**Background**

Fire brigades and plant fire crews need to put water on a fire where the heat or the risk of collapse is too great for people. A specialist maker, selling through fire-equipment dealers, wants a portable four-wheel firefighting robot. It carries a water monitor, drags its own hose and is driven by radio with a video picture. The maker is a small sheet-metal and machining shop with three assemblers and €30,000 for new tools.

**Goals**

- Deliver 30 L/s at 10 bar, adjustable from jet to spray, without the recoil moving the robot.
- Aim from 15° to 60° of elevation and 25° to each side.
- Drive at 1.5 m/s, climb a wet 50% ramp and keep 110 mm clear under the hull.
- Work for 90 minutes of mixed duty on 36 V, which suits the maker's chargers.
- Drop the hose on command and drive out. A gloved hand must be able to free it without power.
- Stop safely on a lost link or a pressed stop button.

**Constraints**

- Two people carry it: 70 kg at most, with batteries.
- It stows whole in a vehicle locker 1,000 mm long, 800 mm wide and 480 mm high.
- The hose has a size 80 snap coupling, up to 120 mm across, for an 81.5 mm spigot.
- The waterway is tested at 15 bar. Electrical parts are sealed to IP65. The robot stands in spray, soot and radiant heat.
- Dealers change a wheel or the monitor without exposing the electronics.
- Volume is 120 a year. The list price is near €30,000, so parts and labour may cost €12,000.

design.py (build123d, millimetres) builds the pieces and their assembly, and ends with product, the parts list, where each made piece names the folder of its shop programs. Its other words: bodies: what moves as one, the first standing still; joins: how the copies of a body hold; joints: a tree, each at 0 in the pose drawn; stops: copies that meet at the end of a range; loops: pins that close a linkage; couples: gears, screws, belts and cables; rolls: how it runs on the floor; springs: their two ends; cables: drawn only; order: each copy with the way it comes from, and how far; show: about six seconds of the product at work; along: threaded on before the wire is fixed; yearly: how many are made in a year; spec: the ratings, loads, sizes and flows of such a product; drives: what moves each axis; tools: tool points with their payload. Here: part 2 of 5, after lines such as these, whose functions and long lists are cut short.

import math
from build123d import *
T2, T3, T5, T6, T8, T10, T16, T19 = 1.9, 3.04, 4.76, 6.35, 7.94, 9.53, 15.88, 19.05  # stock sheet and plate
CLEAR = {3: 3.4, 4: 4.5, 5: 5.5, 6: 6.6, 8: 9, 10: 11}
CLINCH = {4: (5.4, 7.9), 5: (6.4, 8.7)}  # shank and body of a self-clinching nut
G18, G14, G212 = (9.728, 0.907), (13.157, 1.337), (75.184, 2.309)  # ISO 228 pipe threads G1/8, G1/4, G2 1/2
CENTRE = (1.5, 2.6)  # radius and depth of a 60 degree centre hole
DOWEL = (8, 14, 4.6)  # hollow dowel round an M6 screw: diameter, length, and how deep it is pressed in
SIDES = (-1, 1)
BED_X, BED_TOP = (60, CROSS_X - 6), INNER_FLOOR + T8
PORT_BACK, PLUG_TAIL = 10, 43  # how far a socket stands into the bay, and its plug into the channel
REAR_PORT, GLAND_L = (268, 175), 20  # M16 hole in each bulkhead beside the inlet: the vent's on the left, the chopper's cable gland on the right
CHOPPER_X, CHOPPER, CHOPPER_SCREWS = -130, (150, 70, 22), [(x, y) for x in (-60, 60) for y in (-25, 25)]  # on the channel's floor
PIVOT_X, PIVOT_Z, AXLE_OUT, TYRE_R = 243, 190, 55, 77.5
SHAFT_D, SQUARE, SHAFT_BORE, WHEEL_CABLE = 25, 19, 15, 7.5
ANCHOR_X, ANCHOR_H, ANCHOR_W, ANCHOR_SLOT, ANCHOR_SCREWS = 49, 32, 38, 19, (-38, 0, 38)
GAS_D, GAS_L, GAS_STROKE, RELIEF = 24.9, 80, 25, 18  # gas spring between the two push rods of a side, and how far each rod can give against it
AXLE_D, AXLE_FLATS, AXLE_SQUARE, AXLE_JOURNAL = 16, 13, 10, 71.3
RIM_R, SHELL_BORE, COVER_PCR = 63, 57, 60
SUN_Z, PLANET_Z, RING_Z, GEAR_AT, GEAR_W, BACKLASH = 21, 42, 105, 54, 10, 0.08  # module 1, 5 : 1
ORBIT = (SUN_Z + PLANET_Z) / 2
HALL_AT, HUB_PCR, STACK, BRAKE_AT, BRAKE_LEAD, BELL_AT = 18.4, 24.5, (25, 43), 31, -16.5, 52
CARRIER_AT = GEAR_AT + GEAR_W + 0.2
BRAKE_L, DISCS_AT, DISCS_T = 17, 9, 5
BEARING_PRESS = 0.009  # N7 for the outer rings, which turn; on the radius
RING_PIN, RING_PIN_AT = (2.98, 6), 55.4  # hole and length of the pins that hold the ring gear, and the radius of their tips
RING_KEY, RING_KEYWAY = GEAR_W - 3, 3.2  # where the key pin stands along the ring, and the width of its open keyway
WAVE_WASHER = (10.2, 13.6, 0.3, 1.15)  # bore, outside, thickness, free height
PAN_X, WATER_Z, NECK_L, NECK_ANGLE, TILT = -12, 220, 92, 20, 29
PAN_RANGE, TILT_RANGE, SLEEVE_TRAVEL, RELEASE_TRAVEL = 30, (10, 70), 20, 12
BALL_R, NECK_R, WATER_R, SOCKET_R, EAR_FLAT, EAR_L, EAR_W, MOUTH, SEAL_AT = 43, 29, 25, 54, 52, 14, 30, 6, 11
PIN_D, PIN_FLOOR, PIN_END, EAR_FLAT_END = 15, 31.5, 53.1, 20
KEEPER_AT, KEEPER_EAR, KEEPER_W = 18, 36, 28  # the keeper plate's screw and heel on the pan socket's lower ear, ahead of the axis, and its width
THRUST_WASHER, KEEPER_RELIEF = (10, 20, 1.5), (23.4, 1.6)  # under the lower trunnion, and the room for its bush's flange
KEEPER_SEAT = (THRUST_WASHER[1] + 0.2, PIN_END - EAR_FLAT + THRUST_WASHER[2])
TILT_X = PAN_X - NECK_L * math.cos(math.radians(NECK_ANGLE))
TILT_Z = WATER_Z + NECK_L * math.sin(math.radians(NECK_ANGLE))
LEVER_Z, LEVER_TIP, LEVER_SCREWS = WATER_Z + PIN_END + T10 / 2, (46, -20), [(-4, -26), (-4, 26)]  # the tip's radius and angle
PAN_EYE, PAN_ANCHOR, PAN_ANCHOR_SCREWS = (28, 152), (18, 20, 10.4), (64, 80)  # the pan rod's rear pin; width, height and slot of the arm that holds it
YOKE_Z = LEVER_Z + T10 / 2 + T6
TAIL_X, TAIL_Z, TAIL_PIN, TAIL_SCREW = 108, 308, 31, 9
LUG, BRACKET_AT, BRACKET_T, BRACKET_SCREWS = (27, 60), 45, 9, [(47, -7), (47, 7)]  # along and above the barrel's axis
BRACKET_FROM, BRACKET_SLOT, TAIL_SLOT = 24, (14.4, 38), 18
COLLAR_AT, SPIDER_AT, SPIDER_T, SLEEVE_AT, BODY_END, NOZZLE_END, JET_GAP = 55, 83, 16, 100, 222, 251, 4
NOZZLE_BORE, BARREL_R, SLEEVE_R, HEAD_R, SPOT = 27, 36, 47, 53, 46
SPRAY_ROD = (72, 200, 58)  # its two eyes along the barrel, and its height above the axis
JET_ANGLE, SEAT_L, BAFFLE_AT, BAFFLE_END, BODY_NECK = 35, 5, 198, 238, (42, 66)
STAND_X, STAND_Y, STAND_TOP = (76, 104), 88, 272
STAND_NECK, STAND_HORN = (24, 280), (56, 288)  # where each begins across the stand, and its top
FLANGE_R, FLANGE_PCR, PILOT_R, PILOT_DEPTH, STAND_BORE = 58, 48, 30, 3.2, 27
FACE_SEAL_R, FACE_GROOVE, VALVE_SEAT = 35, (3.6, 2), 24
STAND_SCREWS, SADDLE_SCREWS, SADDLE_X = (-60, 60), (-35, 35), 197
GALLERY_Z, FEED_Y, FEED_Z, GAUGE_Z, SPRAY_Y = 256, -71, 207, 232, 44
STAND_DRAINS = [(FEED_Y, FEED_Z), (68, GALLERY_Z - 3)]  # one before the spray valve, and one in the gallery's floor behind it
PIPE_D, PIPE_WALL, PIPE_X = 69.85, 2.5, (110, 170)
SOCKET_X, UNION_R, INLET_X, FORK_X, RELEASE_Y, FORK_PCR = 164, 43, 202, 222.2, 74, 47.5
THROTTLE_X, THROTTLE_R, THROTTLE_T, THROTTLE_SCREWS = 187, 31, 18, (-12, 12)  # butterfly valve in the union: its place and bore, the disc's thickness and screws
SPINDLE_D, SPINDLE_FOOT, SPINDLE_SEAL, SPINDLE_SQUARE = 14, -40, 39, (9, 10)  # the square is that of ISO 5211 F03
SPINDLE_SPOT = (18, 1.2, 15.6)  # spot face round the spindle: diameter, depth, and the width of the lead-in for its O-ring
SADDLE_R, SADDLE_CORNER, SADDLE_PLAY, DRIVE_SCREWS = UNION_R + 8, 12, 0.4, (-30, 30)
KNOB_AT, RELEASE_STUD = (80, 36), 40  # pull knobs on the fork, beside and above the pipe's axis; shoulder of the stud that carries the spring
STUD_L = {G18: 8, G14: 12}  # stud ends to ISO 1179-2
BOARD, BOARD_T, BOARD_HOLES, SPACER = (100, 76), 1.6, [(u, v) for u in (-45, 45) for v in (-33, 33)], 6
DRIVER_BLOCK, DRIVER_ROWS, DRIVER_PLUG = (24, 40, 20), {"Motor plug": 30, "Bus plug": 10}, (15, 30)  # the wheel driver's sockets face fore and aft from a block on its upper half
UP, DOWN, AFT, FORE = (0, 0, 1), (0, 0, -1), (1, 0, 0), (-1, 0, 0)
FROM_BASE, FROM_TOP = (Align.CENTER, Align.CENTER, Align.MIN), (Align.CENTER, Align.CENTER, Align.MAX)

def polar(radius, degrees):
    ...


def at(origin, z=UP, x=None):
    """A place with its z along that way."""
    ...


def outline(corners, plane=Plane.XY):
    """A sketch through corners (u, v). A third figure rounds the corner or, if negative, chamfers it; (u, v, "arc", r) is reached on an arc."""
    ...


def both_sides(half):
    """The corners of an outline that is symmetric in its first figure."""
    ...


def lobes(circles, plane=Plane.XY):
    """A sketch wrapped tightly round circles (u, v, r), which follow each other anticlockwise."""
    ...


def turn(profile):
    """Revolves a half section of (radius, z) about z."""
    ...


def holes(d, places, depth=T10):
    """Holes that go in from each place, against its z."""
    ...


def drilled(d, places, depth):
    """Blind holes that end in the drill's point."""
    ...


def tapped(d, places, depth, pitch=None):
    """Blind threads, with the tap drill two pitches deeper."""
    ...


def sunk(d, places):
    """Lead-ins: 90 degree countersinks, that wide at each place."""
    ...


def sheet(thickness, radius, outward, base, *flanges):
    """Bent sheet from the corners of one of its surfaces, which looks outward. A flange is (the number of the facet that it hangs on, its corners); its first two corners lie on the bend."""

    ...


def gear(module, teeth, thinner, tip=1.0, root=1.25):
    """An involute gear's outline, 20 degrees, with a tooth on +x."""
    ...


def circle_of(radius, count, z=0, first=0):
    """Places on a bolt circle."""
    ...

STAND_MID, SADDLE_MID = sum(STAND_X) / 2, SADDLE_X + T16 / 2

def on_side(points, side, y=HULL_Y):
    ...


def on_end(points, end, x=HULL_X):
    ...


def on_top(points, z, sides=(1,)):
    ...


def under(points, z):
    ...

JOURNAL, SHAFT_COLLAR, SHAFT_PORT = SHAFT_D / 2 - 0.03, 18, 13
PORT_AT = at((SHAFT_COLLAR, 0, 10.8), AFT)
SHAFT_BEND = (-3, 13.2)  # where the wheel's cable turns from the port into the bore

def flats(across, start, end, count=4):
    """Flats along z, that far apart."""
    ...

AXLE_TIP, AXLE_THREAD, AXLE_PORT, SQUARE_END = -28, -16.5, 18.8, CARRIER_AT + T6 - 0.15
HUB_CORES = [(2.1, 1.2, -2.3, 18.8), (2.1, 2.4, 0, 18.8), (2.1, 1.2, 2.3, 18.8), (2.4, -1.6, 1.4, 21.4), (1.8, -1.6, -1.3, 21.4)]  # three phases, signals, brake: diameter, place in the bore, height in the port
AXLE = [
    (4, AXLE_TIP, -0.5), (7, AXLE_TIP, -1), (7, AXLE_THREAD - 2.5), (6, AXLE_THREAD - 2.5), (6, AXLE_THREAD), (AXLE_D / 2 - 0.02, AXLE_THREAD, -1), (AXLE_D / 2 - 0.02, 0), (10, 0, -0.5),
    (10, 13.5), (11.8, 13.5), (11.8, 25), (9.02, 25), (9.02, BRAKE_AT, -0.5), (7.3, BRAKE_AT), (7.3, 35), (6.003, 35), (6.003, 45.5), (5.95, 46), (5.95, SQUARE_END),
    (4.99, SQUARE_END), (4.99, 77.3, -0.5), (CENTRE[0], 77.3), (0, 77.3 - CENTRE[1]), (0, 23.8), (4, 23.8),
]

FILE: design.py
def make_axle():
    with BuildPart() as axle:
        turn(AXLE)  # M14 x 1.5 at its inner end, a knurl for the stator, k5 for the rotor's bearings, g6 for the wheel's outer bearing, which floats
        flats(AXLE_FLATS - 0.04, AXLE_TIP, 0, 2)
        flats(AXLE_SQUARE + 0.03, CARRIER_AT, SQUARE_END)
        drilled(10, [at((12, 0, AXLE_PORT), AFT)], 12)  # the cores come out here
    return axle.part


STATOR_CARRIER = [(9, 25, -0.4), (21, 25), (21, 20, -0.5), (28, 20), (28, 22), (34, 22), (34, STACK[0]), (31.98, STACK[0]), (31.98, STACK[1], -0.5), (28.5, STACK[1], -0.4), (28.5, BRAKE_AT), (9, BRAKE_AT, -0.4)]


def make_stator_carrier():
    with BuildPart() as carrier:
        turn(STATOR_CARRIER)
        holes(3, circle_of(HUB_PCR, 6, BRAKE_AT, 30), 11)  # M3: three for the brake, three for the board
        holes(4, [Pos(BRAKE_LEAD, 0, BRAKE_AT)])  # the brake's leads
    return carrier.part


BELL_FLATS = (26, 33, 45)  # across, from, to
ROTOR_BELL = [(10.5 - BEARING_PRESS, 33, -0.4), (14, 33, -0.5), (14, 48.5), (50.04, 48.5, -0.5), (50.04, BELL_AT, -0.3), (9, BELL_AT, -0.4), (9, 45), (10.5 - BEARING_PRESS, 45)]


def make_rotor_bell():
    with BuildPart() as bell:
        turn(ROTOR_BELL)  # its rim is knurled for the magnet ring
        flats(*BELL_FLATS, 2)  # they drive the brake's disc
    return bell.part


SUN_BORE, SUN_END = 6.3, GEAR_AT + GEAR_W - 0.2
SUN = [(SUN_BORE, 46), (9.02, 46, -0.5), (9.02, BELL_AT), (SUN_Z / 2 + 1, BELL_AT), (SUN_Z / 2 + 1, SUN_END), (SUN_BORE, SUN_END)]


def make_sun():
    with BuildPart() as sun:
        turn([*SUN[:3], (SUN_BORE, BELL_AT)])  # knurled
        extrude(Pos(0, 0, BELL_AT) * gear(1, SUN_Z, BACKLASH), SUN_END - BELL_AT)
        holes(2 * SUN_BORE, [Pos(0, 0, SUN_END)], 20)
    return sun.part


# The teeth of planets and ring are coned where they meet first, and are 4 mm in mesh before the outer bearing starts on the axle
PLANET = [(5.96, 0), (PLANET_Z / 2 + 1, 0), (PLANET_Z / 2 + 1, GEAR_W - 1), (PLANET_Z / 2 - 1.5, GEAR_W), (5.96, GEAR_W)]


def make_planet():
    with BuildPart() as planet:
        turn(PLANET)
        extrude(gear(1, PLANET_Z, BACKLASH, tip=1.05), GEAR_W, mode=Mode.INTERSECT)
    return planet.part


RING = [(RING_Z / 2 + 1.5, 0), (SHELL_BORE - 0.03, 0), (SHELL_BORE - 0.03, GEAR_W, -0.5), (RING_Z / 2 - 1, GEAR_W), (RING_Z / 2 - 1, 1)]


def ring_spaces():
    return Rot(0, 0, 180 / RING_Z) * gear(1, RING_Z, -BACKLASH, tip=1.25, root=1.05)


def ring_pins(radius):
    """In the shell: the key pin, and two that stand behind the ring."""
    heights = (GEAR_AT + RING_KEY, *[GEAR_AT - 1.55] * 2)
    return [Rot(0, 0, 120 * k) * at((radius, 0, z), AFT) for k, z in enumerate(heights)]


def make_ring_gear():
    """Slides into the shell on retaining compound, and is turned until its open keyway drops over the key pin. Hot or cold, that pin carries drive and brake (320 N)."""
    with BuildPart() as ring:
        turn(RING)
        extrude(ring_spaces(), GEAR_W, mode=Mode.SUBTRACT)
        with BuildSketch(Plane.YZ.offset(RING_PIN_AT - 0.1)), Locations((0, GEAR_W)):
            SlotCenterToCenter(2 * (GEAR_W - RING_KEY) + 1, RING_KEYWAY, rotation=90)
        extrude(amount=3, mode=Mode.SUBTRACT)
    return ring.part


PLANET_PIN = [(0, -GEAR_W - 1.7), (7.5, -GEAR_W - 1.7, -0.3), (7.5, -GEAR_W - 0.3), (3.98, -GEAR_W - 0.3), (3.98, 0), (3.515, 0), (3.515, T6 - 0.1, -0.5), (0, T6 - 0.1)]


def make_planet_pin():  # knurled where it is pressed in; its head keeps the planet on its bush
    with BuildPart() as pin:
        turn(PLANET_PIN)
    return pin.part


def make_planet_carrier():
    with BuildPart() as carrier:
        extrude(lobes([(*polar(ORBIT, 120 * k), 8.5) for k in range(3)]), T6)
        Box(AXLE_SQUARE, AXLE_SQUARE, T6, align=FROM_BASE, mode=Mode.SUBTRACT)
        sunk(AXLE_SQUARE + 2, under([(0, 0)], 0))
        holes(7, circle_of(ORBIT, 3, T6))
    return carrier.part


RIM_AT, RIM_END, LIP_R, DOME = 11, 72, 66.5, 83
WHEEL_SHELL = [
    (0, 78.3), (8.5, 78.3), (8.5, AXLE_JOURNAL + 6), (11 - BEARING_PRESS, AXLE_JOURNAL + 6), (11 - BEARING_PRESS, AXLE_JOURNAL, -0.4), (41, AXLE_JOURNAL), (54.5, GEAR_AT + GEAR_W + 1), (54.5, GEAR_AT + GEAR_W), (SHELL_BORE, GEAR_AT + GEAR_W), (SHELL_BORE, GEAR_AT - 4),
    (SHELL_BORE + 0.15, GEAR_AT - 5), (SHELL_BORE + 0.15, RIM_AT, -0.5), (RIM_R, RIM_AT, -0.5), (RIM_R, RIM_END - 3), (LIP_R, RIM_END - 3), (LIP_R, RIM_END, 2), (54, RIM_END),
    (40, DOME - 4), (33, DOME - 4), (31, DOME, 1.5), (0, DOME),
]


def make_wheel_shell():
    with BuildPart() as shell:
        turn(WHEEL_SHELL)
        tapped(3, [p * Rot(180, 0, 0) for p in circle_of(COVER_PCR, 6, RIM_AT)], 7.5)
        holes(RING_PIN[0], ring_pins(RIM_R), RIM_R - SHELL_BORE + 1)
    return shell.part


WHEEL_COVER = [
    (15, 1.5, -0.4), (33, 1.5), (54, RIM_AT - 4), (RIM_R + 1, RIM_AT - 4, -0.5), (RIM_R + 1, RIM_AT), (SHELL_BORE + 0.12, RIM_AT), (SHELL_BORE + 0.12, 13), (55.55, 13), (55.55, 15.5), (SHELL_BORE + 0.12, 15.5),
    (SHELL_BORE + 0.12, 17.5, -0.6), (53, 17.5), (53, 14.5), (36.05, 14.5), (36.05, 13.5), (16 - BEARING_PRESS, 13.5, -0.4), (16 - BEARING_PRESS, 6.5), (14, 6.5), (14, 5.5), (15, 5.5),
]


def make_wheel_cover():
    with BuildPart() as cover:
        turn(WHEEL_COVER)
        holes(CLEAR[3], circle_of(COVER_PCR, 6, RIM_AT), 4)
    return cover.part


TYRE_MID = (RIM_AT + RIM_END - 3) / 2
TYRE = [(RIM_R + 0.03, -29), (74, -29, 8), (TYRE_R, -10, 70), (TYRE_R, 10, 70), (74, 29, 8), (RIM_R + 0.03, 29)]


def make_tyre():
    with BuildPart() as tyre:
        turn(TYRE)
    return tyre.part


HALL_R, HALL_SEAT_R, READER_R = (21, 52), STATOR_CARRIER[3][0], 33
PHASE_PADS, LEAD_PADS = ([polar(radius, a) for a in (-40, 0, 40)] for radius in (41, 47.5))
SIGNAL_PADS, BRAKE_PADS = [polar(32.5, 70 + 9 * k) for k in range(7)], [[polar(radius, a) for radius in (32.5, 37)] for a in (215, 228)]


def make_hall_board():
    with BuildPart() as board:
        Cylinder(HALL_R[1], BOARD_T, align=FROM_BASE)
        holes(2 * HALL_R[0], [Pos(0, 0, BOARD_T)])
        holes(3.2, circle_of(HUB_PCR, 3, BOARD_T, 30))
        holes(1.6, on_top(PHASE_PADS + LEAD_PADS, BOARD_T))
    return board.part


# ---------------------------------------------------------------- monitor: z runs along the waterway from a ball's middle
SEAT_R, FUNNEL_AT, GROOVE = BALL_R + 0.25, 17, 3.8  # the groove takes a 3 mm cord


def socket_seat(ear=EAR_L):
    """The hollow of a swivel's socket, from its funnel out to its ears, with the groove for the 83 x 3 O-ring. The funnel keeps the ball's mouth open at the ends of the range."""
    low, high = SEAL_AT - GROOVE / 2, SEAL_AT + GROOVE / 2
    on_ball = lambda z: math.sqrt(SEAT_R**2 - z**2)
    return [(on_ball(FUNNEL_AT), FUNNEL_AT), (on_ball(high), high, "arc", SEAT_R), (44, high), (44, low), (on_ball(low), low), (SEAT_R, 0, "arc", SEAT_R), (SEAT_R, -ear, -0.8)]


def socket_ears(ear=EAR_L):
    """Two ears on x for the trunnions; between them the mouth is cut back for the ball's neck."""
    with Locations(*((0, s * (EAR_W / 2 + 30), MOUTH) for s in SIDES)):
        Box(120, 60, MOUTH + ear, align=FROM_TOP, mode=Mode.SUBTRACT)
    with Locations(*((s * (EAR_FLAT + 5), 0, -ear) for s in SIDES)):
        Box(10, 60, ear + EAR_FLAT_END, align=FROM_BASE, mode=Mode.SUBTRACT)
    holes(PIN_D + 2, [at((s * EAR_FLAT, 0, 0), (s, 0, 0)) for s in SIDES], 12)


PAN_FLANGE = STAND_X[0] - PAN_X
PAN_SOCKET = [
    (STAND_BORE, 68), (35, 54), (38, 40), *socket_seat(KEEPER_EAR), (SOCKET_R, -KEEPER_EAR, -1), (SOCKET_R, 14, 10), (46, 24, 6), (41, 44, 6), (41, 58, 6), (32, 70, 4), (32, PAN_FLANGE - 10, 3),
    (FLANGE_R, PAN_FLANGE - 10), (FLANGE_R, PAN_FLANGE, -0.5), (PILOT_R - 0.03, PAN_FLANGE), (PILOT_R - 0.03, PAN_FLANGE + 3, -0.5), (STAND_BORE, PAN_FLANGE + 3),
]


def make_pan_socket():
    with BuildPart() as socket:
        turn(PAN_SOCKET)
        socket_ears(KEEPER_EAR)
        with Locations((SOCKET_R, 0, -EAR_L)):  # the upper ear ends short of the ball's neck
            Box(SOCKET_R, 2 * EAR_W, KEEPER_EAR, align=FROM_TOP, mode=Mode.SUBTRACT)
        holes(6, [at((-EAR_FLAT, 0, -KEEPER_AT), FORE)])
        holes(8, circle_of(FLANGE_PCR, 6, PAN_FLANGE), 10)
    return socket.part


TILT_SOCKET = [
    (NOZZLE_BORE, 70), (30.5, 48), (38, 34), *socket_seat(), (SOCKET_R, -EAR_L, -1), (SOCKET_R, 14, 10), (48, 23), (48, COLLAR_AT, -1), (35.5, COLLAR_AT), (35.5, COLLAR_AT + 4.15), (G212[0] / 2, COLLAR_AT + 4.15, -1.5), (G212[0] / 2, 73, -1.8),
    (31.97, 73), (31.97, 77), (30, 77), (30, 80.15), (31.97, 80.15), (31.97, SPIDER_AT, -0.6), (NOZZLE_BORE, SPIDER_AT),
]


def make_tilt_socket():
    with BuildPart() as socket:
        turn(TILT_SOCKET)  # G2 1/2 for the nozzle
        socket_ears()
        with Locations((0, BRACKET_AT + 5, BRACKET_FROM)):
            Box(60, 10, COLLAR_AT - BRACKET_FROM, align=FROM_BASE, mode=Mode.SUBTRACT)
        tapped(5, [at((x, BRACKET_AT, z), (0, 1, 0)) for z, x in BRACKET_SCREWS], 8.5)
    return socket.part


BLEND, BALL_MOUTH = 3.2, math.sqrt(BALL_R**2 - (WATER_R + 1) ** 2)
NECK_AT, MITRE = math.sqrt((BALL_R + BLEND) ** 2 - (NECK_R + BLEND) ** 2), WATER_R * math.tan(math.radians(NECK_ANGLE / 2))
BLEND_R, BLEND_Z = (v * BALL_R / (BALL_R + BLEND) for v in (NECK_R + BLEND, NECK_AT))
DOUBLE_BALL = [
    (WATER_R, -BALL_MOUTH), (WATER_R + 1, -BALL_MOUTH), (BLEND_R, BLEND_Z, "arc", -BALL_R), (NECK_R, NECK_AT, "arc", BLEND), (NECK_R, NECK_L - NECK_AT), (BLEND_R, NECK_L - BLEND_Z, "arc", BLEND),
    (math.sqrt(BALL_R**2 - 42**2), NECK_L + 42, "arc", -BALL_R), (0, NECK_L + 42), (0, NECK_L + MITRE + 0.5), (WATER_R, NECK_L + MITRE + 0.5),
]
BALL_PINS = [*(at(Vector(0, *polar(s * BALL_R, NECK_ANGLE)), (0, *polar(s, NECK_ANGLE))) for s in SIDES), *(at((s * BALL_R, 0, NECK_L), (s, 0, 0)) for s in SIDES)]
OUTLET = Pos(0, 0, NECK_L) * Rot(-NECK_ANGLE, 0, 0)  # the waterway turns up to the middle of the tilt range


def make_double_ball():
    with BuildPart() as ball:
        revolve(outline(DOUBLE_BALL, Plane.XZ.rotated((0, 0, 45))), Axis.Z)
        holes(2 * WATER_R - 1, [OUTLET * Pos(0, 0, BALL_R)], BALL_R + MITRE)
        holes(PIN_D, BALL_PINS, BALL_R - PIN_FLOOR)  # blind, so none opens into the waterway
    return ball.part


TRUNNION = [(3, PIN_FLOOR), (PIN_D / 2 - 0.015, PIN_FLOOR, -0.8), (PIN_D / 2 - 0.015, PIN_END, -0.4), (DOWEL[0] / 2, PIN_END, -0.3), (DOWEL[0] / 2, PIN_END - DOWEL[2] - 1), (3, PIN_END - DOWEL[2] - 1)]


def make_trunnion():
    """Two of them hold a swivel shut against 8.7 kN at 15 bar. Each slides through its bush onto the floor of its seat, and is drawn by its M6 thread when a seal is changed."""
    with BuildPart() as pin:
        turn(TRUNNION)
    return pin.part


def make_keeper_plate():
    """Keeps the lower pan trunnion in, and carries the monitor's weight and the downward share of its recoil on a thrust washer. The hole under the washer drains it."""
    with BuildPart() as plate:
        half = KEEPER_W / 2
        extrude(outline([(KEEPER_EAR, -half, 2), (KEEPER_EAR, half, 2), (0, half), (-half, 0, "arc", -half), (0, -half, "arc", -half)]), T10)
        for d, depth in (KEEPER_RELIEF, KEEPER_SEAT):
            holes(d, [Pos(0, 0, T10)], depth)
        holes(CLEAR[6], on_top([(0, 0), (KEEPER_AT, 0)], T10))
    return plate.part


def make_yoke():
    """Pans with the double ball, screwed to three of its trunnions, which it keeps in; its tail carries the tilt rod."""
    with BuildPart() as yoke:
        y, front, back, rise = PIN_END + T6, PAN_X - 43, PAN_X - 13, PAN_X + 12
        slope = math.tan(math.radians(22))
        crest = rise + (TAIL_Z - YOKE_Z) / slope
        top = both_sides([(35, rise), (35, back, 3), (y, back), (y, front), (27, front, 3), (15, PAN_X - 24, 3)])
        ear = [(front, YOKE_Z), (back, YOKE_Z), (back, YOKE_Z - 45, 8), (TILT_X - 13, TILT_Z - 14, 12), (TILT_X - 13, TILT_Z + 13, 12), (front, YOKE_Z - 24, 3)]
        ramp = [(x, u, YOKE_Z + (x - rise) * slope) for u, x in both_sides([(35, rise), (35, rise + 6), (26, crest - 6), (26, crest)])]
        tail = [(x, u, TAIL_Z, *r) for u, x, *r in both_sides([(26, crest), (26, TAIL_X - 12, 10), (18, TAIL_X + 14, 5)])]
        ears = [(0, [(x, s * y, z, *r) for x, z, *r in ear]) for s in SIDES]
        sheet(T6, 14.5, UP, [(x, u, YOKE_Z, *r) for u, x, *r in top], *ears, (0, ramp[-1:] + ramp[:-1]), (3, tail[-1:] + tail[:-1]))
        holes(CLEAR[6], on_top([(PAN_X + x, u) for x, u in [(0, 0), *LEVER_SCREWS]], YOKE_Z) + on_top([(TAIL_X, TAIL_SCREW)], TAIL_Z, SIDES), T6)
        for s in SIDES:
            holes(CLEAR[6], on_side([(TILT_X, TILT_Z)], s, y))
    return yoke.part


def make_tail_clevis():
    with BuildPart() as clevis:
        extrude(outline(both_sides([(12, 0), (10, TAIL_PIN + 10, 9)]), Plane.XZ), 16, both=True)
        with Locations((0, 0, TAIL_SLOT)):
            Box(40, BRACKET_SLOT[0], TAIL_PIN, align=FROM_BASE, mode=Mode.SUBTRACT)
        holes(8, on_side([(0, TAIL_PIN)], 1, 16), 32)
        tapped(6, under([(0, s * TAIL_SCREW) for s in SIDES], 0), 11.5)
    return clevis.part


def make_barrel_bracket():
    """In the barrel's frame: a fork for the tilt rod, and a seat for the spray rod."""
    with BuildPart() as bracket:
        top, nose = BRACKET_AT + BRACKET_T, LUG[0] - 8.5
        side = [(BRACKET_AT, BRACKET_FROM + 3.5), (BRACKET_AT, SLEEVE_AT - SLEEVE_TRAVEL - 1), (top, SLEEVE_AT - SLEEVE_TRAVEL - 1), (top, 40, 5), (LUG[1] + 9, 35, 7), (LUG[1] + 9, nose, 7), (top - 1, nose)]
        extrude(outline(side, Plane.YZ), 13, both=True)
        with Locations((0, LUG[1], 0)):
            Box(BRACKET_SLOT[0], 40, BRACKET_SLOT[1], align=FROM_BASE, mode=Mode.SUBTRACT)
        holes(8, [at((13, LUG[1], LUG[0]), AFT)], 26)
        holes(CLEAR[5], [at((x, top, z), (0, 1, 0)) for z, x in BRACKET_SCREWS])
        holes(5, [at((0, top, SPRAY_ROD[0]), (0, 1, 0))])
    return bracket.part


def make_pan_lever():  # lies under the yoke, about the pan axis
    with BuildPart() as lever:
        tip, bosses = polar(*LEVER_TIP), [(*p, 8.5) for p in LEVER_SCREWS]
        extrude(lobes([bosses[0], (*tip, 9), (0, 0, 11)]), T10 / 2, both=True)
        extrude(lobes(bosses), T10 / 2, both=True)
        holes(DOWEL[0], [Pos(0, 0, T10 / 2)])  # a hollow dowel centres it on the upper trunnion
        holes(8, [Pos(*tip, T10 / 2)])
        holes(6, on_top(LEVER_SCREWS, T10 / 2))
    return lever.part


def make_pan_anchor():  # reaches from the pipe stand's horn round the pan rod's gearbox to its rear eye
    with BuildPart() as anchor:
        (x, y), (wide, high, slot), face = PAN_EYE, PAN_ANCHOR, STAND_X[1]
        nose, inner, outer = x - wide / 2, y - wide / 2, y + wide / 2
        plan = [(face, STAND_HORN[0]), (face + wide, STAND_HORN[0], 2), (face + wide, outer, 40), (nose, outer, 8), (nose, inner, 8), (face - 24, inner, 12), (face, STAND_Y + 14, 12)]
        extrude(outline(plan), high / 2, both=True)
        with Locations((x, y, 0)):
            Box(wide + 2, wide, slot, mode=Mode.SUBTRACT)
        holes(8, [Pos(x, y, high / 2)], high)
        holes(CLEAR[8], on_end([(u, 0) for u in PAN_ANCHOR_SCREWS], 1, face + wide), wide)
    return anchor.part


# Seat and baffle are cones, so the jet leaves at 35 degrees: the sleeve's bore straightens it, and its 45 degree mouth stays clear of the fog. The rod has only friction to overcome.
NOZZLE_SEAL, JET_SLOPE = 204, math.tan(math.radians(JET_ANGLE))
NOZZLE_BODY = [
    (G212[0] / 2, COLLAR_AT, -0.5), (BODY_NECK[0], COLLAR_AT, -1), BODY_NECK, (44, BODY_NECK[1] + 2), (44, SLEEVE_AT, -1), (BARREL_R, SLEEVE_AT), (BARREL_R, NOZZLE_SEAL), (33.7, NOZZLE_SEAL), (33.7, NOZZLE_SEAL + GROOVE), (BARREL_R, NOZZLE_SEAL + GROOVE),
    (BARREL_R, BODY_END, -1.5), (NOZZLE_BORE + SEAT_L * JET_SLOPE, BODY_END), (NOZZLE_BORE, BODY_END - SEAT_L), (NOZZLE_BORE, SPIDER_AT + SPIDER_T), (32, SPIDER_AT + SPIDER_T), (32, 74.5, -0.8), (38, 74.5), (38, 70.35), (G212[0] / 2, 70.35),
]


def make_nozzle_body():
    with BuildPart() as body:
        turn(NOZZLE_BODY)  # G2 1/2
    return body.part


NOZZLE_SLEEVE = [
    (44.3, SLEEVE_AT, -0.4), (SLEEVE_R, SLEEVE_AT, -1.8), (SLEEVE_R, 226), (HEAD_R, 231, 3), (HEAD_R, NOZZLE_END, 5), (44, NOZZLE_END), (BARREL_R + 0.05, NOZZLE_END - 8),
    (BARREL_R + 0.05, SLEEVE_AT + SLEEVE_TRAVEL, -1.2), (44.3, SLEEVE_AT + SLEEVE_TRAVEL),
]


def make_nozzle_sleeve():
    with BuildPart() as sleeve:
        turn(NOZZLE_SLEEVE)
        seats = [at((0, s * SLEEVE_R, SPRAY_ROD[1]), (0, s, 0)) for s in SIDES]  # for the grease port's screw below, and the rod above
        holes(12, seats, SLEEVE_R - SPOT)
        holes(5, seats, 12)
    return sleeve.part


SPIDER = [(0, 0), (31.9, 0, -0.4), (31.9, SPIDER_T, -0.4), (0, SPIDER_T)]


def make_spider():  # holds the baffle against 3.4 kN at 15 bar
    with BuildPart() as spider:
        turn(SPIDER)
        with BuildSketch() as windows:
            Circle(NOZZLE_BORE)
            Circle(10, mode=Mode.SUBTRACT)
            with PolarLocations(15, 3):
                Rectangle(30, 5, mode=Mode.SUBTRACT)
            fillet(windows.vertices(), 5)
        extrude(amount=SPIDER_T, mode=Mode.SUBTRACT)
        holes(10, [Pos(0, 0, SPIDER_T)], SPIDER_T)
    return spider.part


BAFFLE = [(5.1, BAFFLE_AT), (8, BAFFLE_AT), (30, BAFFLE_AT + 22 / JET_SLOPE), (30, BAFFLE_END - 4, 2), (24, BAFFLE_END), (5.1, BAFFLE_END)]
STEM_D, STEM_WALL, STEM_L = 15.875, 2.8, BAFFLE_AT - SPIDER_AT - SPIDER_T


def make_baffle():
    with BuildPart() as baffle:
        turn(BAFFLE)
    return baffle.part


def make_stem():
    with BuildPart() as stem:
        Cylinder(STEM_D / 2, STEM_L, align=FROM_BASE)
        holes(STEM_D - 2 * STEM_WALL, [Pos(0, 0, STEM_L)], STEM_L)
    return stem.part


STAND_T = STAND_X[1] - STAND_X[0]


def make_pipe_stand():
    """Joins pipe and monitor, and is drilled as the manifold of the cooling spray. Its x is the robot's y, its y is up."""
    with BuildPart() as stand:
        foot, top, neck, horn, mid = BED_TOP - WATER_Z, STAND_TOP - WATER_Z, STAND_NECK[1] - WATER_Z, STAND_HORN[1] - WATER_Z, STAND_T / 2
        gallery, feed = GALLERY_Z - WATER_Z, FEED_Z - WATER_Z
        crown = both_sides([(STAND_NECK[0], top), (STAND_NECK[0], neck)])
        extrude(outline([(STAND_Y, foot), (STAND_Y, horn), (STAND_HORN[0], horn), (STAND_HORN[0], top), *crown, (-STAND_Y, top), (-STAND_Y, foot)]), STAND_T)
        faces = [Pos(0, 0, STAND_T), Rot(180, 0, 0)]
        holes(2 * STAND_BORE, faces[:1], STAND_T)
        holes(2 * PILOT_R, faces, PILOT_DEPTH)
        with BuildSketch(*(Plane(f) for f in faces)):
            Circle(FACE_SEAL_R + FACE_GROOVE[0] / 2)
            Circle(FACE_SEAL_R - FACE_GROOVE[0] / 2, mode=Mode.SUBTRACT)
        extrude(amount=-FACE_GROOVE[1], mode=Mode.SUBTRACT)
        holes(CLEAR[8], circle_of(FLANGE_PCR, 6, STAND_T, 30), STAND_T)
        holes(CLEAR[6], on_top([(RELEASE_Y, 0)], STAND_T), STAND_T)
        tapped(8, [at((y, foot, mid), (0, -1, 0)) for y in STAND_SCREWS], 16)
        holes(8, on_top([(y, LEVER_Z - WATER_Z) for y in PAN_ANCHOR_SCREWS], STAND_T), STAND_T)
        # From the waterway to the valve
        port, riser = at((-STAND_Y, feed, mid), FORE), at((FEED_Y, top, mid), (0, 1, 0))
        holes(8, [port], STAND_Y - 15)
        drilled(8, [riser], top - feed)
        holes(G18[0], [riser], top - gallery)  # its plug's thread runs out into the valve's chamber
        # From the valve's seat to the spray heads
        seat, far_end = at((-STAND_Y, gallery, mid), FORE), at((STAND_Y, gallery, mid), AFT)
        holes(8, [seat], 2 * STAND_Y)
        holes(14.5, [seat], VALVE_SEAT)
        holes(16, [seat], 11)  # M16 x 1.5
        taken = [*(at((s * SPRAY_Y, top, mid), (0, 1, 0)) for s in SIDES), *(Pos(y, z - WATER_Z, STAND_T) for y, z in [(FEED_Y, GAUGE_Z), *STAND_DRAINS])]
        for (d, pitch), places in ((G18, [port, far_end]), (G14, taken)):
            tapped(d, places, STUD_L[d, pitch] + round(1.5 * pitch, 1), pitch)
    return stand.part


def make_saddle():
    """Carries the pipe's rear end, and on its top the throttle's drive."""
    with BuildPart() as saddle:
        extrude(outline(both_sides([(SADDLE_R, BED_TOP - WATER_Z), (SADDLE_R, SADDLE_R, -SADDLE_CORNER)])), T16)
        holes(2 * UNION_R + SADDLE_PLAY, [Pos(0, 0, T16)], T16)
        tapped(8, [at((y, BED_TOP - WATER_Z, T16 / 2), (0, -1, 0)) for y in SADDLE_SCREWS], 16)
        tapped(5, [at((y, SADDLE_R, T16 / 2), (0, 1, 0)) for y in DRIVE_SCREWS], 11.5)
    return saddle.part


PIPE_BORE, PIPE_SEAT = PIPE_D / 2 - PIPE_WALL, PIPE_D / 2 + 0.1
PIPE_FLANGE = [(27, -3), (PILOT_R - 0.03, -3, -0.5), (PILOT_R - 0.03, 0), (FLANGE_R, 0, -0.5), (FLANGE_R, 12, -0.5), (PIPE_SEAT, 12, -0.5), (PIPE_SEAT, PIPE_X[0] - STAND_X[1]), (PIPE_BORE, PIPE_X[0] - STAND_X[1]), (27, 0)]


def make_pipe_flange():
    with BuildPart() as flange:
        turn(PIPE_FLANGE)
        holes(CLEAR[8], circle_of(FLANGE_PCR, 6, 12, 30), 12)
    return flange.part


def make_main_pipe():
    with BuildPart() as pipe:
        Cylinder(PIPE_D / 2, PIPE_X[1] - PIPE_X[0], align=FROM_BASE)
        Cylinder(PIPE_BORE, PIPE_X[1] - PIPE_X[0], align=FROM_BASE, mode=Mode.SUBTRACT)
    return pipe.part


UNION_L, WASHER_AT, WASHER_T = FORK_X - SOCKET_X, INLET_X - SOCKET_X - 2, 2.5
UNION_NECK = (40, 13)  # radius and length; the flange's screws pass over it
PIPE_UNION = [
    (PIPE_SEAT, 0, -0.5), (UNION_NECK[0], 0, -1), UNION_NECK, (UNION_R, UNION_NECK[1], -1), (UNION_R, UNION_L, -0.8), (G212[0] / 2, UNION_L, -0.5), (G212[0] / 2, WASHER_AT + 4.15), (38, WASHER_AT + 4.15), (38, WASHER_AT),
    (THROTTLE_R, WASHER_AT, -0.8), (THROTTLE_R, PIPE_X[1] - SOCKET_X), (PIPE_SEAT, PIPE_X[1] - SOCKET_X),
]


def make_pipe_union():
    """Takes the inlet, and is the body of the throttle."""
    with BuildPart() as union:
        turn(PIPE_UNION)  # G2 1/2
        mouth = at((0, UNION_R, THROTTLE_X - SOCKET_X), (0, 1, 0))
        holes(SPINDLE_D, [mouth], UNION_R - SPINDLE_FOOT)
        holes(SPINDLE_SPOT[0], [mouth], SPINDLE_SPOT[1])
        sunk(SPINDLE_SPOT[2], [mouth * Pos(0, 0, -SPINDLE_SPOT[1])])
    return union.part


THROTTLE_DISC = [(0, -THROTTLE_T / 2), (21, -THROTTLE_T / 2), (THROTTLE_R - 0.2, -2), (THROTTLE_R - 0.2, 2), (21, THROTTLE_T / 2), (0, THROTTLE_T / 2)]


def make_throttle_disc():  # shut, it lets 1 l/s by at 10 bar, which leaves the nozzle without recoil; open, it costs 0.4 bar
    with BuildPart() as disc:
        turn(THROTTLE_DISC)
        holes(SPINDLE_D, [at((0, THROTTLE_R, 0), (0, 1, 0))], 2 * THROTTLE_R)
        holes(CLEAR[5], on_top([(0, y) for y in THROTTLE_SCREWS], THROTTLE_T / 2), THROTTLE_T / 2)
    return disc.part

SPINDLE_R, SPINDLE_SHOULDER, SPINDLE_GROOVE = SPINDLE_D / 2 - 0.025, SADDLE_R + 0.4, (SPINDLE_SEAL - 1.35, SPINDLE_SEAL + 1.35)  # the groove takes a 10.5 x 2 O-ring
SPINDLE_TOP = SPINDLE_SHOULDER + SPINDLE_SQUARE[1]
SPINDLE = [
    (0, SPINDLE_FOOT + 1 + CENTRE[1]), (CENTRE[0], SPINDLE_FOOT + 1), (SPINDLE_R, SPINDLE_FOOT + 1, -0.8), (SPINDLE_R, SPINDLE_GROOVE[0]), (5.4, SPINDLE_GROOVE[0]), (5.4, SPINDLE_GROOVE[1]), (SPINDLE_R, SPINDLE_GROOVE[1]),
    (SPINDLE_R, SPINDLE_SHOULDER), (5.9, SPINDLE_SHOULDER), (5.9, SPINDLE_TOP, -1.5), (0, SPINDLE_TOP),
]


def make_throttle_spindle():
    """Bronze, so that it runs in the union's own walls: 23 MPa and 6.3 N m of friction at 15 bar. Its z is up from the pipe's axis."""
    with BuildPart() as spindle:
        turn(SPINDLE)
        flats(SPINDLE_SQUARE[0] - 0.04, SPINDLE_SHOULDER, SPINDLE_TOP)
        holes(5, [at((SPINDLE_D / 2, 0, z), AFT) for z in THROTTLE_SCREWS], SPINDLE_D)
    return spindle.part


def make_inlet_washer():
    with BuildPart() as washer:
        Cylinder(37.2, WASHER_T)
        Cylinder(32, WASHER_T, mode=Mode.SUBTRACT)
    return washer.part


COLLAR_L, SPIGOT_R, INLET_L = 40, 40.75, 101  # spigot of a size 80 snap (Machino) hose coupling, 81.5 across
NOSE_AT = FORK_X + T5 + COLLAR_L + RELEASE_TRAVEL - INLET_X
INLET = [(32, 0), (G212[0] / 2, 0, -1.6), (G212[0] / 2, 16, -1.5), (35.5, 16), (35.5, 20.15), (37.95, 20.15, -0.5), (37.95, NOSE_AT), (SPIGOT_R, NOSE_AT), (SPIGOT_R, INLET_L, 2.5), (34.5, INLET_L, -0.5), (32, 70)]


def make_inlet():
    with BuildPart() as inlet:
        turn(INLET)  # G2 1/2
    return inlet.part


COLLAR_BORE, STRIP_R, STRIPS = 38.3, (38, 39.55), (COLLAR_L - 7.15, 1.5)  # radii of the guide strips, and where their grooves begin
RELEASE_COLLAR = [
    (COLLAR_BORE, 0, -0.3), (52, 0, -0.5), (52, 6, -0.5), (SPIGOT_R, 6), (SPIGOT_R, COLLAR_L, -1.5), (COLLAR_BORE, COLLAR_L, -0.3),
    *(p for z in STRIPS for p in ((COLLAR_BORE, z + 4.15), (STRIP_R[1], z + 4.15), (STRIP_R[1], z), (COLLAR_BORE, z))),
]


def make_release_collar():
    """Pushed aft, it lifts the claws of the hose's coupling out from behind the spigot. It runs on two PTFE strips, as it is pushed from one side."""
    with BuildPart() as collar:
        turn(RELEASE_COLLAR)
        holes(CLEAR[4], circle_of(FORK_PCR, 4, 6, 45))
    return collar.part


def make_release_fork():
    """The rod only pushes it. By its two knobs it is pulled aft against a spring, with or without power."""
    with BuildPart() as fork:
        knobs = [(s * KNOB_AT[0], KNOB_AT[1]) for s in SIDES]
        extrude(lobes([(0, 0, 54), (RELEASE_Y, 0, 9), (*knobs[1], 8), (0, 0, 54), (*knobs[0], 8)]), T5)
        holes(77, [Pos(0, 0, T5)])
        holes(4, circle_of(FORK_PCR, 4, T5, 45))
        holes(6.2, [Pos(RELEASE_Y, 0, T5)])
        holes(6, on_top(knobs, T5))
    return fork.part


SPRING = dict(wire=0.9, outer=9, active_coils=15, free_length=55, fitted_length=RELEASE_STUD - T5)  # 14 N at rest, 23 N pulled


def make_release_spring():
    return make_ring(SPRING["outer"] - 2 * SPRING["wire"], SPRING["outer"], SPRING["fitted_length"])


# ---------------------------------------------------------------- bought parts
SCREW_HEADS = {"ISO7380": {3: (5.7, 1.65, 2), 4: (7.6, 2.2, 2.5), 5: (9.5, 2.75, 3), 6: (10.5, 3.3, 4), 8: (14, 4.4, 5)}, "ISO4762": {4: (7, 4, 3), 5: (8.5, 5, 4), 6: (10, 6, 5), 8: (13, 8, 6), 10: (16, 10, 8)}}
BEARINGS = {"6804": (20, 23.8, 32, 7), "6900": (10, 13.8, 22, 6), "6801": (12, 14.9, 21, 5)}  # bore, inner ring's outside, outside, width
LEG_ROD, TILT_ROD, PAN_ROD = dict(closed=170, stroke=50), dict(closed=162, stroke=65), dict(closed=143, stroke=45)
SENSOR_CLOSED, SENSOR_STROKE, VALVE_LIFT = 82, 36, 3


def hexagon(across, z, height, mode=Mode.ADD):
    extrude(Pos(0, 0, z) * Face(Wire.make_polygon([polar(across / math.sqrt(3), 60 * k) for k in range(6)])), height, UP, mode=mode)


def make_turned(profile):
    with BuildPart() as part:
        turn(profile)
    return part.part


def make_ring(bore, outside, width):
    return make_turned([(bore / 2, 0), (outside / 2, 0), (outside / 2, width), (bore / 2, width)])


def make_screw(standard, d, length):
    head, high, key = SCREW_HEADS[standard][d]
    crown = [(head / 2, 0.15 * high), (key * 0.62, high, "arc", -0.7 * head)] if standard == "ISO7380" else [(head / 2, high, -0.1 * high)]
    with BuildPart() as screw:
        turn([(0, -length), (d / 2, -length, -0.1 * d), (d / 2, 0), (head / 2, 0), *crown, (0, high)])
        hexagon(key, 0.4 * high, high, Mode.SUBTRACT)
    return screw.part


def make_shoulder_screw(length):
    with BuildPart() as screw:
        turn([(0, -9.5), (2.5, -9.5, -0.5), (2.5, 0), (2.99, 0), (2.99, length), (5, length), (5, length + 4.5, -0.5), (0, length + 4.5)])
        hexagon(3, length + 2, 3, Mode.SUBTRACT)
    return screw.part


def make_release_knob():
    return make_turned([(0, -T5), (3, -T5, -0.5), (3, 0), (4, 0), (4, 36), (11, 38, 2), (11, 50, 5), (0, 50)])


def make_hollow_dowel():
    d, length, _ = DOWEL
    return make_turned([(3.15, 0), (d / 2 + 0.005, 0, -0.4), (d / 2 + 0.005, length, -0.4), (3.15, length)])


def make_ring_pin():
    return make_turned([(0, 0), (1.5, 0, -0.3), (1.5, RING_PIN[1], -0.3), (0, RING_PIN[1])])


def make_wave_washer():  # at its free height, 0.4 more than its room
    bore, outside, thick, high = WAVE_WASHER
    with BuildPart() as washer:
        with BuildSketch(Plane.XZ):
            with BuildLine():
                waves = [Spline(*((k * bore / 2, z + (high - thick) * (k % 2) - high / 2) for k in range(-2, 3)), tangents=[(1, 0)] * 5) for z in (0, thick)]
                for end in (0, 1):
                    Line(waves[0] @ end, waves[1] @ end)
            make_face()
        extrude(amount=outside, both=True)
        Cylinder(outside / 2, 2 * high, mode=Mode.INTERSECT)
        Cylinder(bore / 2, 2 * high, mode=Mode.SUBTRACT)
    return washer.part


def make_gas_spring():  # z = 0 is its middle
    return make_turned([(0, -GAS_L / 2), (GAS_D / 2, -GAS_L / 2, -1), (GAS_D / 2, GAS_L / 2 - GAS_STROKE, -1), (7.55, GAS_L / 2 - GAS_STROKE), (7.55, 5 - GAS_L / 2), (0, 5 - GAS_L / 2)])


def make_gas_spring_rod():
    return make_turned([(0, 5 - GAS_L / 2 + GAS_STROKE), (7.5, 5 - GAS_L / 2 + GAS_STROKE), (7.5, GAS_L / 2, -0.5), (0, GAS_L / 2)])


def make_nut(d, across, high):
    with BuildPart() as nut:
        hexagon(across, 0, high)
        holes(d, [Pos(0, 0, high)], high)
    return nut.part


def make_clinch_nut(d):
    shank, body = CLINCH[d]
    return make_turned([(d / 2, -0.9), (shank / 2, -0.9), (shank / 2, 0), (body / 2, 0), (body / 2, 2), (d / 2, 2)])


def make_open_clip(groove, outside, thick, gap):
    with BuildPart() as clip:
        turn([(groove / 2, 0), (outside / 2, 0), (outside / 2, thick), (groove / 2, thick)])
        with Locations((outside / 2, 0, 0)):
            Box(outside, gap, 3 * thick, mode=Mode.SUBTRACT)
    return clip.part


def make_circlip(groove=18, back=2.5, lug=3.9, gap=3.6):  # DIN 471 19 x 1.2; it thins toward its lugs
    with BuildPart() as clip:
        with BuildSketch():
            with Locations((-0.2 * back, 0)):
                Circle(groove / 2 + 0.8 * back)
            with Locations((groove / 2 + 1, 0)):
                Rectangle(2 * lug, gap + 8)
            Circle(groove / 2 + lug, mode=Mode.INTERSECT)
            Circle(groove / 2, mode=Mode.SUBTRACT)
            with Locations((groove / 2, 0)):
                Rectangle(groove, gap, mode=Mode.SUBTRACT)
        extrude(amount=1.2)
        holes(2, on_top([(groove / 2 + 1.2, gap / 2 + 2)], 1.2, SIDES))
    return clip.part


def make_clevis_pin(grip):
    return make_turned([(0, -grip - 3), (3.98, -grip - 3, -0.5), (3.98, -grip - 0.95), (3, -grip - 0.95), (3, -grip - 0.2), (3.98, -grip - 0.2), (3.98, 0), (6, 0), (6, 2, -0.5), (0, 2)])


def make_o_ring(bore, cord):
    with BuildPart() as ring:
        Torus((bore + cord) / 2, cord / 2)
    return ring.part


def make_flanged_bush(bore, outside, length, flange, thick):
    """Its flange stands on z = 0."""
    return make_turned([(bore / 2, thick - length), (outside / 2, thick - length), (outside / 2, 0), (flange / 2, 0), (flange / 2, thick), (bore / 2, thick)])


def make_bearing_ring(name, outer):
    bore, split_at, outside, width = BEARINGS[name]
    back, face = (outside / 2, split_at / 2 + 0.1) if outer else (bore / 2, split_at / 2)
    half = 1.45 if outer else 1.5
    race = [(face, width / 2 + half), (face - 0.5, width / 2 + half), (face - 0.5, width / 2 - half), (face, width / 2 - half)]
    return make_turned([(back, 0), (back, width), (face, width), *race, (face, 0)])


def make_lip_seal():
    return make_turned([(9.9, 1.5), (12, 0), (15.05, 0), (15.05, 4), (13.5, 4), (13.5, 1.5), (12, 1.5), (11, 3.2), (9.9, 2.5)])


def make_panel_socket():
    """M12, to IEC 61076-2-101, fitted from inside the bay; z = 0 is the bulkhead's wet face."""
    with BuildPart() as socket:
        turn([(0, -T3 - PORT_BACK), (7, -T3 - PORT_BACK), (7, -T3), (8, -T3), (8, 5, -0.5), (6, 5), (6, -2), (0, -2)])
        hexagon(19, -T3 - 4, 4)
    return socket.part


def make_lead_plug():
    return make_turned([(0, -1), (6, -1, -0.5), (6, 5), (7.5, 5, -0.5), (7.5, 14.5), (7, 15), (7, 32), (4.5, PLUG_TAIL), (0, PLUG_TAIL)])


def make_driver_plug():  # it passes the leg shaft's circlip and the crank's square
    d, length = DRIVER_PLUG
    return make_turned([(0, -6), (6, -6, -0.5), (6, 0), (d / 2, 0, -0.5), (d / 2, 12), (7, 12.5), (7, 22), (5.5, length), (0, length)])


SWITCH_TRAVEL, STOP_TRAVEL = 2, 4


def make_main_switch():
    return make_turned([(0, -26), (7, -26), (7, -20), (8, -20, -0.5), (8, 0), (9, 0), (9, 2, -1), (6.05, 2), (6.05, -6), (0, -6)])


def make_switch_button():
    return make_turned([(0, SWITCH_TRAVEL - 6), (6, SWITCH_TRAVEL - 6), (6, 4.5, -0.5), (0, 4.5)])


def make_vent():
    with BuildPart() as vent:
        turn([(0, -8), (8, -8, -0.5), (8, 0), (8.5, 4), (8.5, 9, 2), (0, 9)])
        hexagon(19, 0, 4)
    return vent.part


def make_cable_gland():
    with BuildPart() as gland:
        turn([(3, -8), (8, -8, -0.5), (8, 8), (9, 8), (9, GLAND_L, 4), (3, GLAND_L)])
        hexagon(19, 0, 4)
        holes(6, [Pos(0, 0, 4)], 4)
    return gland.part


def make_sensor_socket():  # M8, to IEC 61076-2-104
    return make_turned([(0, -T3 - 8), (3.5, -T3 - 8), (3.5, -T3 - 2), (6, -T3 - 2), (6, -T3), (4, -T3), (4, 9, -0.4), (0, 9)])


SENSOR_PLUG, WHEEL_PLUG = (8, 3.5, 9, 14.5, 7, 12), (12, 1.5, 8, 12, 10, 20)


def make_angled_plug(thread, start, face, high, outlet, reach):
    """Screws onto a socket whose face lies that high; its outlet points along x."""
    with BuildPart() as plug:
        turn([(0, face), (thread / 2, face), (thread / 2, start), (thread / 2 + 1.5, start, -0.4), (thread / 2 + 1.5, high + outlet / 2, 1.5), (0, high + outlet / 2)])
        with Locations(at((thread / 2, 0, high), AFT)):
            Cylinder(outlet / 2 - 0.2, reach - thread / 2, align=FROM_BASE)
    return plug.part


def make_wheel_socket():  # potted into the axle's bore; it passes the axle's nut
    return make_turned([(0, -6), (3.97, -6, -0.4), (3.97, 0), (6, 0), (6, WHEEL_PLUG[2], -0.5), (0, WHEEL_PLUG[2])])


def make_cable_seal(hole, cable, length):
    """A rubber plug that is squeezed by a sixth between hole and cable. Its flange stands on z = 0."""
    plug = (hole + 0.2 * (hole - cable)) / 2
    return make_turned([(cable / 2, -length), (plug, -length, -0.8), (plug, 0), (hole / 2 + 1.5, 0), (hole / 2 + 1.5, 1.5, 0.6), (cable / 2, 1.5)])


def make_shaft_potting():  # seals the leg shaft's port, and keeps the cable off its edges
    with BuildPart() as potting:
        bend = 3.1 * WHEEL_CABLE
        with Locations(PORT_AT * Pos(0, 0, -1.5)):
            Cylinder(SHAFT_PORT / 2 - 0.02, 8.5, align=FROM_TOP)
        with Locations(at((SHAFT_BEND[0] + bend, 0, SHAFT_BEND[1] - bend), (0, 1, 0))):
            Torus(bend, WHEEL_CABLE / 2, mode=Mode.SUBTRACT)
    return potting.part


def make_cable_potting():  # fills the axle's port, and keeps the cores off its edges
    with BuildPart() as potting:
        with Locations(at((4, 0, AXLE_PORT), AFT)):
            Cylinder(4.98, 7, align=FROM_BASE)
        for d, x, y, z in HUB_CORES:
            with BuildLine():
                FilletPolyline((x, y, 0), (x, y, z), (12, y, z), radius=3.1 * d)
            with BuildSketch(), Locations((x, y)):
                Circle(d / 2)
            sweep(mode=Mode.SUBTRACT)
    return potting.part


def make_cable_clip():
    with BuildPart() as clip:
        extrude(outline([(-4.5, 0), (6, 0), (6, 8.8, 3.5), (14, 8.8, 3.5), (14, 0), (15, 0), (15, 9.8, 4.5), (5, 9.8, 4.5), (5, 1), (-4.5, 1)], Plane.YZ), 4.5, both=True)
        holes(4.3, [Pos(0, 0, 1)])
    return clip.part


def seam(section, z):
    """The joint round a cover or end cap, from its section as a function of the inset."""
    extrude(Pos(0, 0, z) * section(-0.1).cut(section(0.6)), 0.8, UP, mode=Mode.SUBTRACT)


def push_rod_housing(eye, wide, gear_from, gear_to, tube, tube_to, rod, motor, offset, motor_to):
    """Rear eye at the origin with its pin along y; the rod runs along z, the motor lies toward +x."""
    extrude(outline([(-eye, gear_from), (-eye, -eye, eye - 0.1), (eye, -eye, eye - 0.1), (eye, gear_from)], Plane.XZ), wide / 2, both=True)
    holes(8.05, [at((0, wide / 2, 0), (0, 1, 0))], wide)
    extrude(lobes([(0, 0, tube + 4), (offset, 0, motor + 2)], Plane.XY.offset(gear_from)), gear_to - gear_from)
    turn([(rod + 0.05, gear_to), (tube, gear_to), (tube, tube_to, -2), (rod + 0.05, tube_to)])
    with Locations((offset, 0, gear_to)):
        Cylinder(motor, motor_to - gear_to - 8, align=FROM_BASE)
    with Locations((offset, 0, motor_to - 8)):
        Cone(motor, motor - 3, 8, align=FROM_BASE)
    seam(lambda inset: lobes([(0, 0, tube + 4 - inset), (offset, 0, motor + 2 - inset)]), gear_from + 7)
    seam(lambda inset: Pos(offset, 0) * Face(Wire.make_circle(motor - inset)), motor_to - 14)


def make_leg_rod_housing():
    with BuildPart() as housing:
        push_rod_housing(ANCHOR_X - GAS_L / 2, 20, 31, 60, 16.5, 134, 10, 19, 38, 118)
    return housing.part


def forked_rod(radius, length, half, wide, fork):
    """A rod that ends in a fork for a 9.53 plate; its origin is the fork's pin."""
    turn([(0, -length), (radius, -length), (radius, -fork), (0, -fork)])
    extrude(outline([(-half, -fork), (half, -fork), (half, half, half - 1), (-half, half, half - 1)], Plane.XZ), wide / 2, both=True)
    with Locations((0, 0, 3 - fork)):
        Box(3 * half, T10 + 0.4, fork + half, align=FROM_BASE, mode=Mode.SUBTRACT)
    holes(8.05, [at((0, wide / 2, 0), (0, 1, 0))], wide)


def make_leg_rod():
    with BuildPart() as rod:
        forked_rod(10, LEG_ROD["closed"] - 61, 10, 20, 34)
    return rod.part


def make_pan_rod_housing():
    with BuildPart() as housing:
        push_rod_housing(8, PAN_ANCHOR[2] - 0.4, 17, 39, 12, 112, 5, 15, 28, 96)
    return housing.part


def make_pan_rod():
    with BuildPart() as rod:
        forked_rod(5, PAN_ROD["closed"] - 40, 7, 16, 29)
    return rod.part


def make_tilt_rod_housing():
    with BuildPart() as housing:
        push_rod_housing(9, 14, 18, 40, 12, 126, 7, 16, 42, 116)
    return housing.part


def make_tilt_rod():
    with BuildPart() as rod:
        turn([(0, 41 - TILT_ROD["closed"]), (7, 41 - TILT_ROD["closed"]), (7, -6), (0, -6)])
        extrude(outline([(-7, -12), (7, -12), (7.5, 7.5, 7), (-7.5, 7.5, 7)], Plane.XZ), 7, both=True)
        holes(8.05, [at((0, 7, 0), (0, 1, 0))], 14)
    return rod.part


def flat_eye(start, end):
    extrude(outline([(-6, start, 2), (6, start, 2), (6, end, 2), (-6, end, 2)], Plane.XZ), 4, both=True)
    holes(5.2, [at((0, 4, 0), (0, 1, 0))], 8)


def make_spray_rod_housing():
    with BuildPart() as housing:
        flat_eye(-6, 14)
        extrude(lobes([(0, 0, 9.5), (0, 18, 15.5)], Plane.XY.offset(12)), 18)
        turn([(4.05, 30), (8, 30), (8, 98, -1), (4.05, 98)])
        with Locations((0, 18, 30)):
            Cylinder(13.5, 61, align=FROM_BASE)
        with Locations((0, 18, 91)):  # the motor's end cap
            Cylinder(15, 7, align=FROM_BASE)
        with Locations((0, 18, 98)):
            Cone(15, 12, 3, align=FROM_BASE)
        seam(lambda inset: lobes([(0, 0, 9.5 - inset), (0, 18, 15.5 - inset)]), 18)
    return housing.part


def make_spray_rod():
    with BuildPart() as rod:
        flat_eye(-9, 6)
        turn([(0, -76), (3.98, -76), (3.98, -9), (0, -9)])
    return rod.part


def make_release_rod_housing():
    with BuildPart() as housing:
        turn([(0, 0), (14, 0, -1), (14, 106, -2), (5.05, 106), (5.05, 60), (0, 60)])
        holes(6, under([(0, 0)], 0), 14)
    return housing.part


def make_release_rod():  # its origin is its tip
    with BuildPart() as rod:
        Cylinder(5, 57, align=FROM_TOP)
        holes(5, [Pos(0, 0, 0)], 12)
    return rod.part


def sensor_eye(offset):
    with Locations(Pos(0, offset, 0) * Rot(90, 0, 0)):
        Cylinder(5.5, 11.8)
        Cylinder(3.02, 12, mode=Mode.SUBTRACT)


def make_sensor_body():
    with BuildPart() as body:
        turn([(0, 4), (3, 4), (3, 9), (6, 9, -1), (6, 68, -1), (2.05, 68), (2.05, 12), (0, 12)])
        sensor_eye(-0.5)
    return body.part


def make_sensor_rod():
    with BuildPart() as rod:
        turn([(0, -68), (2, -68), (2, -13), (3.5, -13), (3.5, -4), (0, -4)])
        sensor_eye(1.5)
    return rod.part


def make_stator_stack():  # 18 slots
    with BuildPart() as stack:
        turn([(32, STACK[0]), (47, STACK[0]), (47, STACK[1]), (32, STACK[1])])
        with PolarLocations(41, 18, 10), Locations((0, 0, STACK[0])):
            Box(10, 7, STACK[1] - STACK[0], align=FROM_BASE, mode=Mode.SUBTRACT)
            with Locations((5, 0, 0)):
                Box(4, 2, STACK[1] - STACK[0], align=FROM_BASE, mode=Mode.SUBTRACT)
    return stack.part


def make_stator_windings():
    with BuildPart() as windings:
        for z in (STACK[0] - 3, STACK[1]):
            turn([(36, z, 1), (45.5, z, 1), (45.5, z + 3, 1), (36, z + 3, 1)])
        with PolarLocations(40.7, 18, 10), Locations((0, 0, STACK[0] - 1)):
            Box(7, 6.8, STACK[1] - STACK[0] + 2, align=FROM_BASE)
    return windings.part


def make_magnet_ring():
    return make_turned([(47.5, 22.5), (53, 22.5), (53, BELL_AT), (50, BELL_AT), (50, 48.5), (48.5, 48.5), (48.5, 44), (47.5, 44)])


def make_brake_body():
    with BuildPart() as brake:
        low, high = DISCS_AT - 0.1, DISCS_AT + DISCS_T + 0.1
        turn([(14.6, 0), (28, 0), (28, BRAKE_L), (14.6, BRAKE_L), (14.6, high), (21.2, high), (21.2, low), (14.6, low)])
        holes(3.2, circle_of(HUB_PCR, 3, BRAKE_L, 90), BRAKE_L)
        holes(6, circle_of(HUB_PCR, 3, BRAKE_L, 90), 2)
    return brake.part


def make_brake_disc():
    with BuildPart() as disc:
        Cylinder(21, DISCS_T, align=FROM_BASE)
        with BuildSketch():
            Circle(14.05)
            Rectangle(30, 26.1, mode=Mode.INTERSECT)
        extrude(amount=DISCS_T, mode=Mode.SUBTRACT)
    return disc.part


def make_block(length, width, height):
    with BuildPart() as block:
        Box(length, width, height, align=FROM_BASE)
    return block.part


DRIVE_FEET, DRIVE_MOTOR = [(SADDLE_MID - THROTTLE_X, y) for y in DRIVE_SCREWS], (-6, 78, 17)  # from the spindle's axis on the saddle's top; the end of the motor


def make_throttle_drive():
    with BuildPart() as drive:
        with BuildSketch(), Locations((3, 0)):
            RectangleRounded(46, 42, 6)
        extrude(amount=32)
        extrude(lobes([(*p, 7.5) for p in DRIVE_FEET]), 6)
        with Locations(at(DRIVE_MOTOR, (0, 1, 0))):
            Cylinder(13, DRIVE_MOTOR[1], align=FROM_TOP)
        holes(20.1, under([(0, 0)], 0), 14.5)
        holes(CLEAR[5], on_top(DRIVE_FEET, 6), 6)
    return drive.part


def make_throttle_output():
    with BuildPart() as output:
        turn([(0, 0.4), (10, 0.4), (10, 14.4), (0, 14.4)])
        Box(SPINDLE_SQUARE[0], SPINDLE_SQUARE[0], SPINDLE_SQUARE[1] + 1.4, align=FROM_BASE, mode=Mode.SUBTRACT)
    return output.part


def make_chopper():
    length, width, height = CHOPPER
    with BuildPart() as chopper:
        Box(*CHOPPER, align=FROM_BASE)
        with Locations((0, 0, height)), GridLocations(0, 8, 1, int(width / 8)):
            Box(length, 4, 8, mode=Mode.SUBTRACT)  # cooling ribs
        holes(4, under(CHOPPER_SCREWS, 0), 9)
    return chopper.part


def make_fitting(thread, length, across, above, bore=0):
    """A fitting with a male pipe thread below z = 0, a hexagon, and a turned top."""
    with BuildPart() as fitting:
        turn([(bore / 2, -length), (thread / 2, -length, -0.6), (thread / 2, 0), (across / 2 - 1, 0), *above, (bore / 2, above[-1][1])])
        hexagon(across, 0, 5)
        if bore:
            holes(bore, [Pos(0, 0, 5)], 5)
    return fitting.part


def make_spray_head():
    return make_fitting(G14[0], STUD_L[G14], 15, [(6.5, 10), (4, 15)], 3)


def make_pressure_sensor():
    return make_fitting(G14[0], STUD_L[G14], 19, [(9, 5), (9, 40), (6, 44), (6, 54)])


def make_drain_cock():  # a spring opens it when the pressure is gone, so no hand has to reach it
    return make_fitting(G14[0], STUD_L[G14], 19, [(9, 5), (9, 22), (6, 26)])
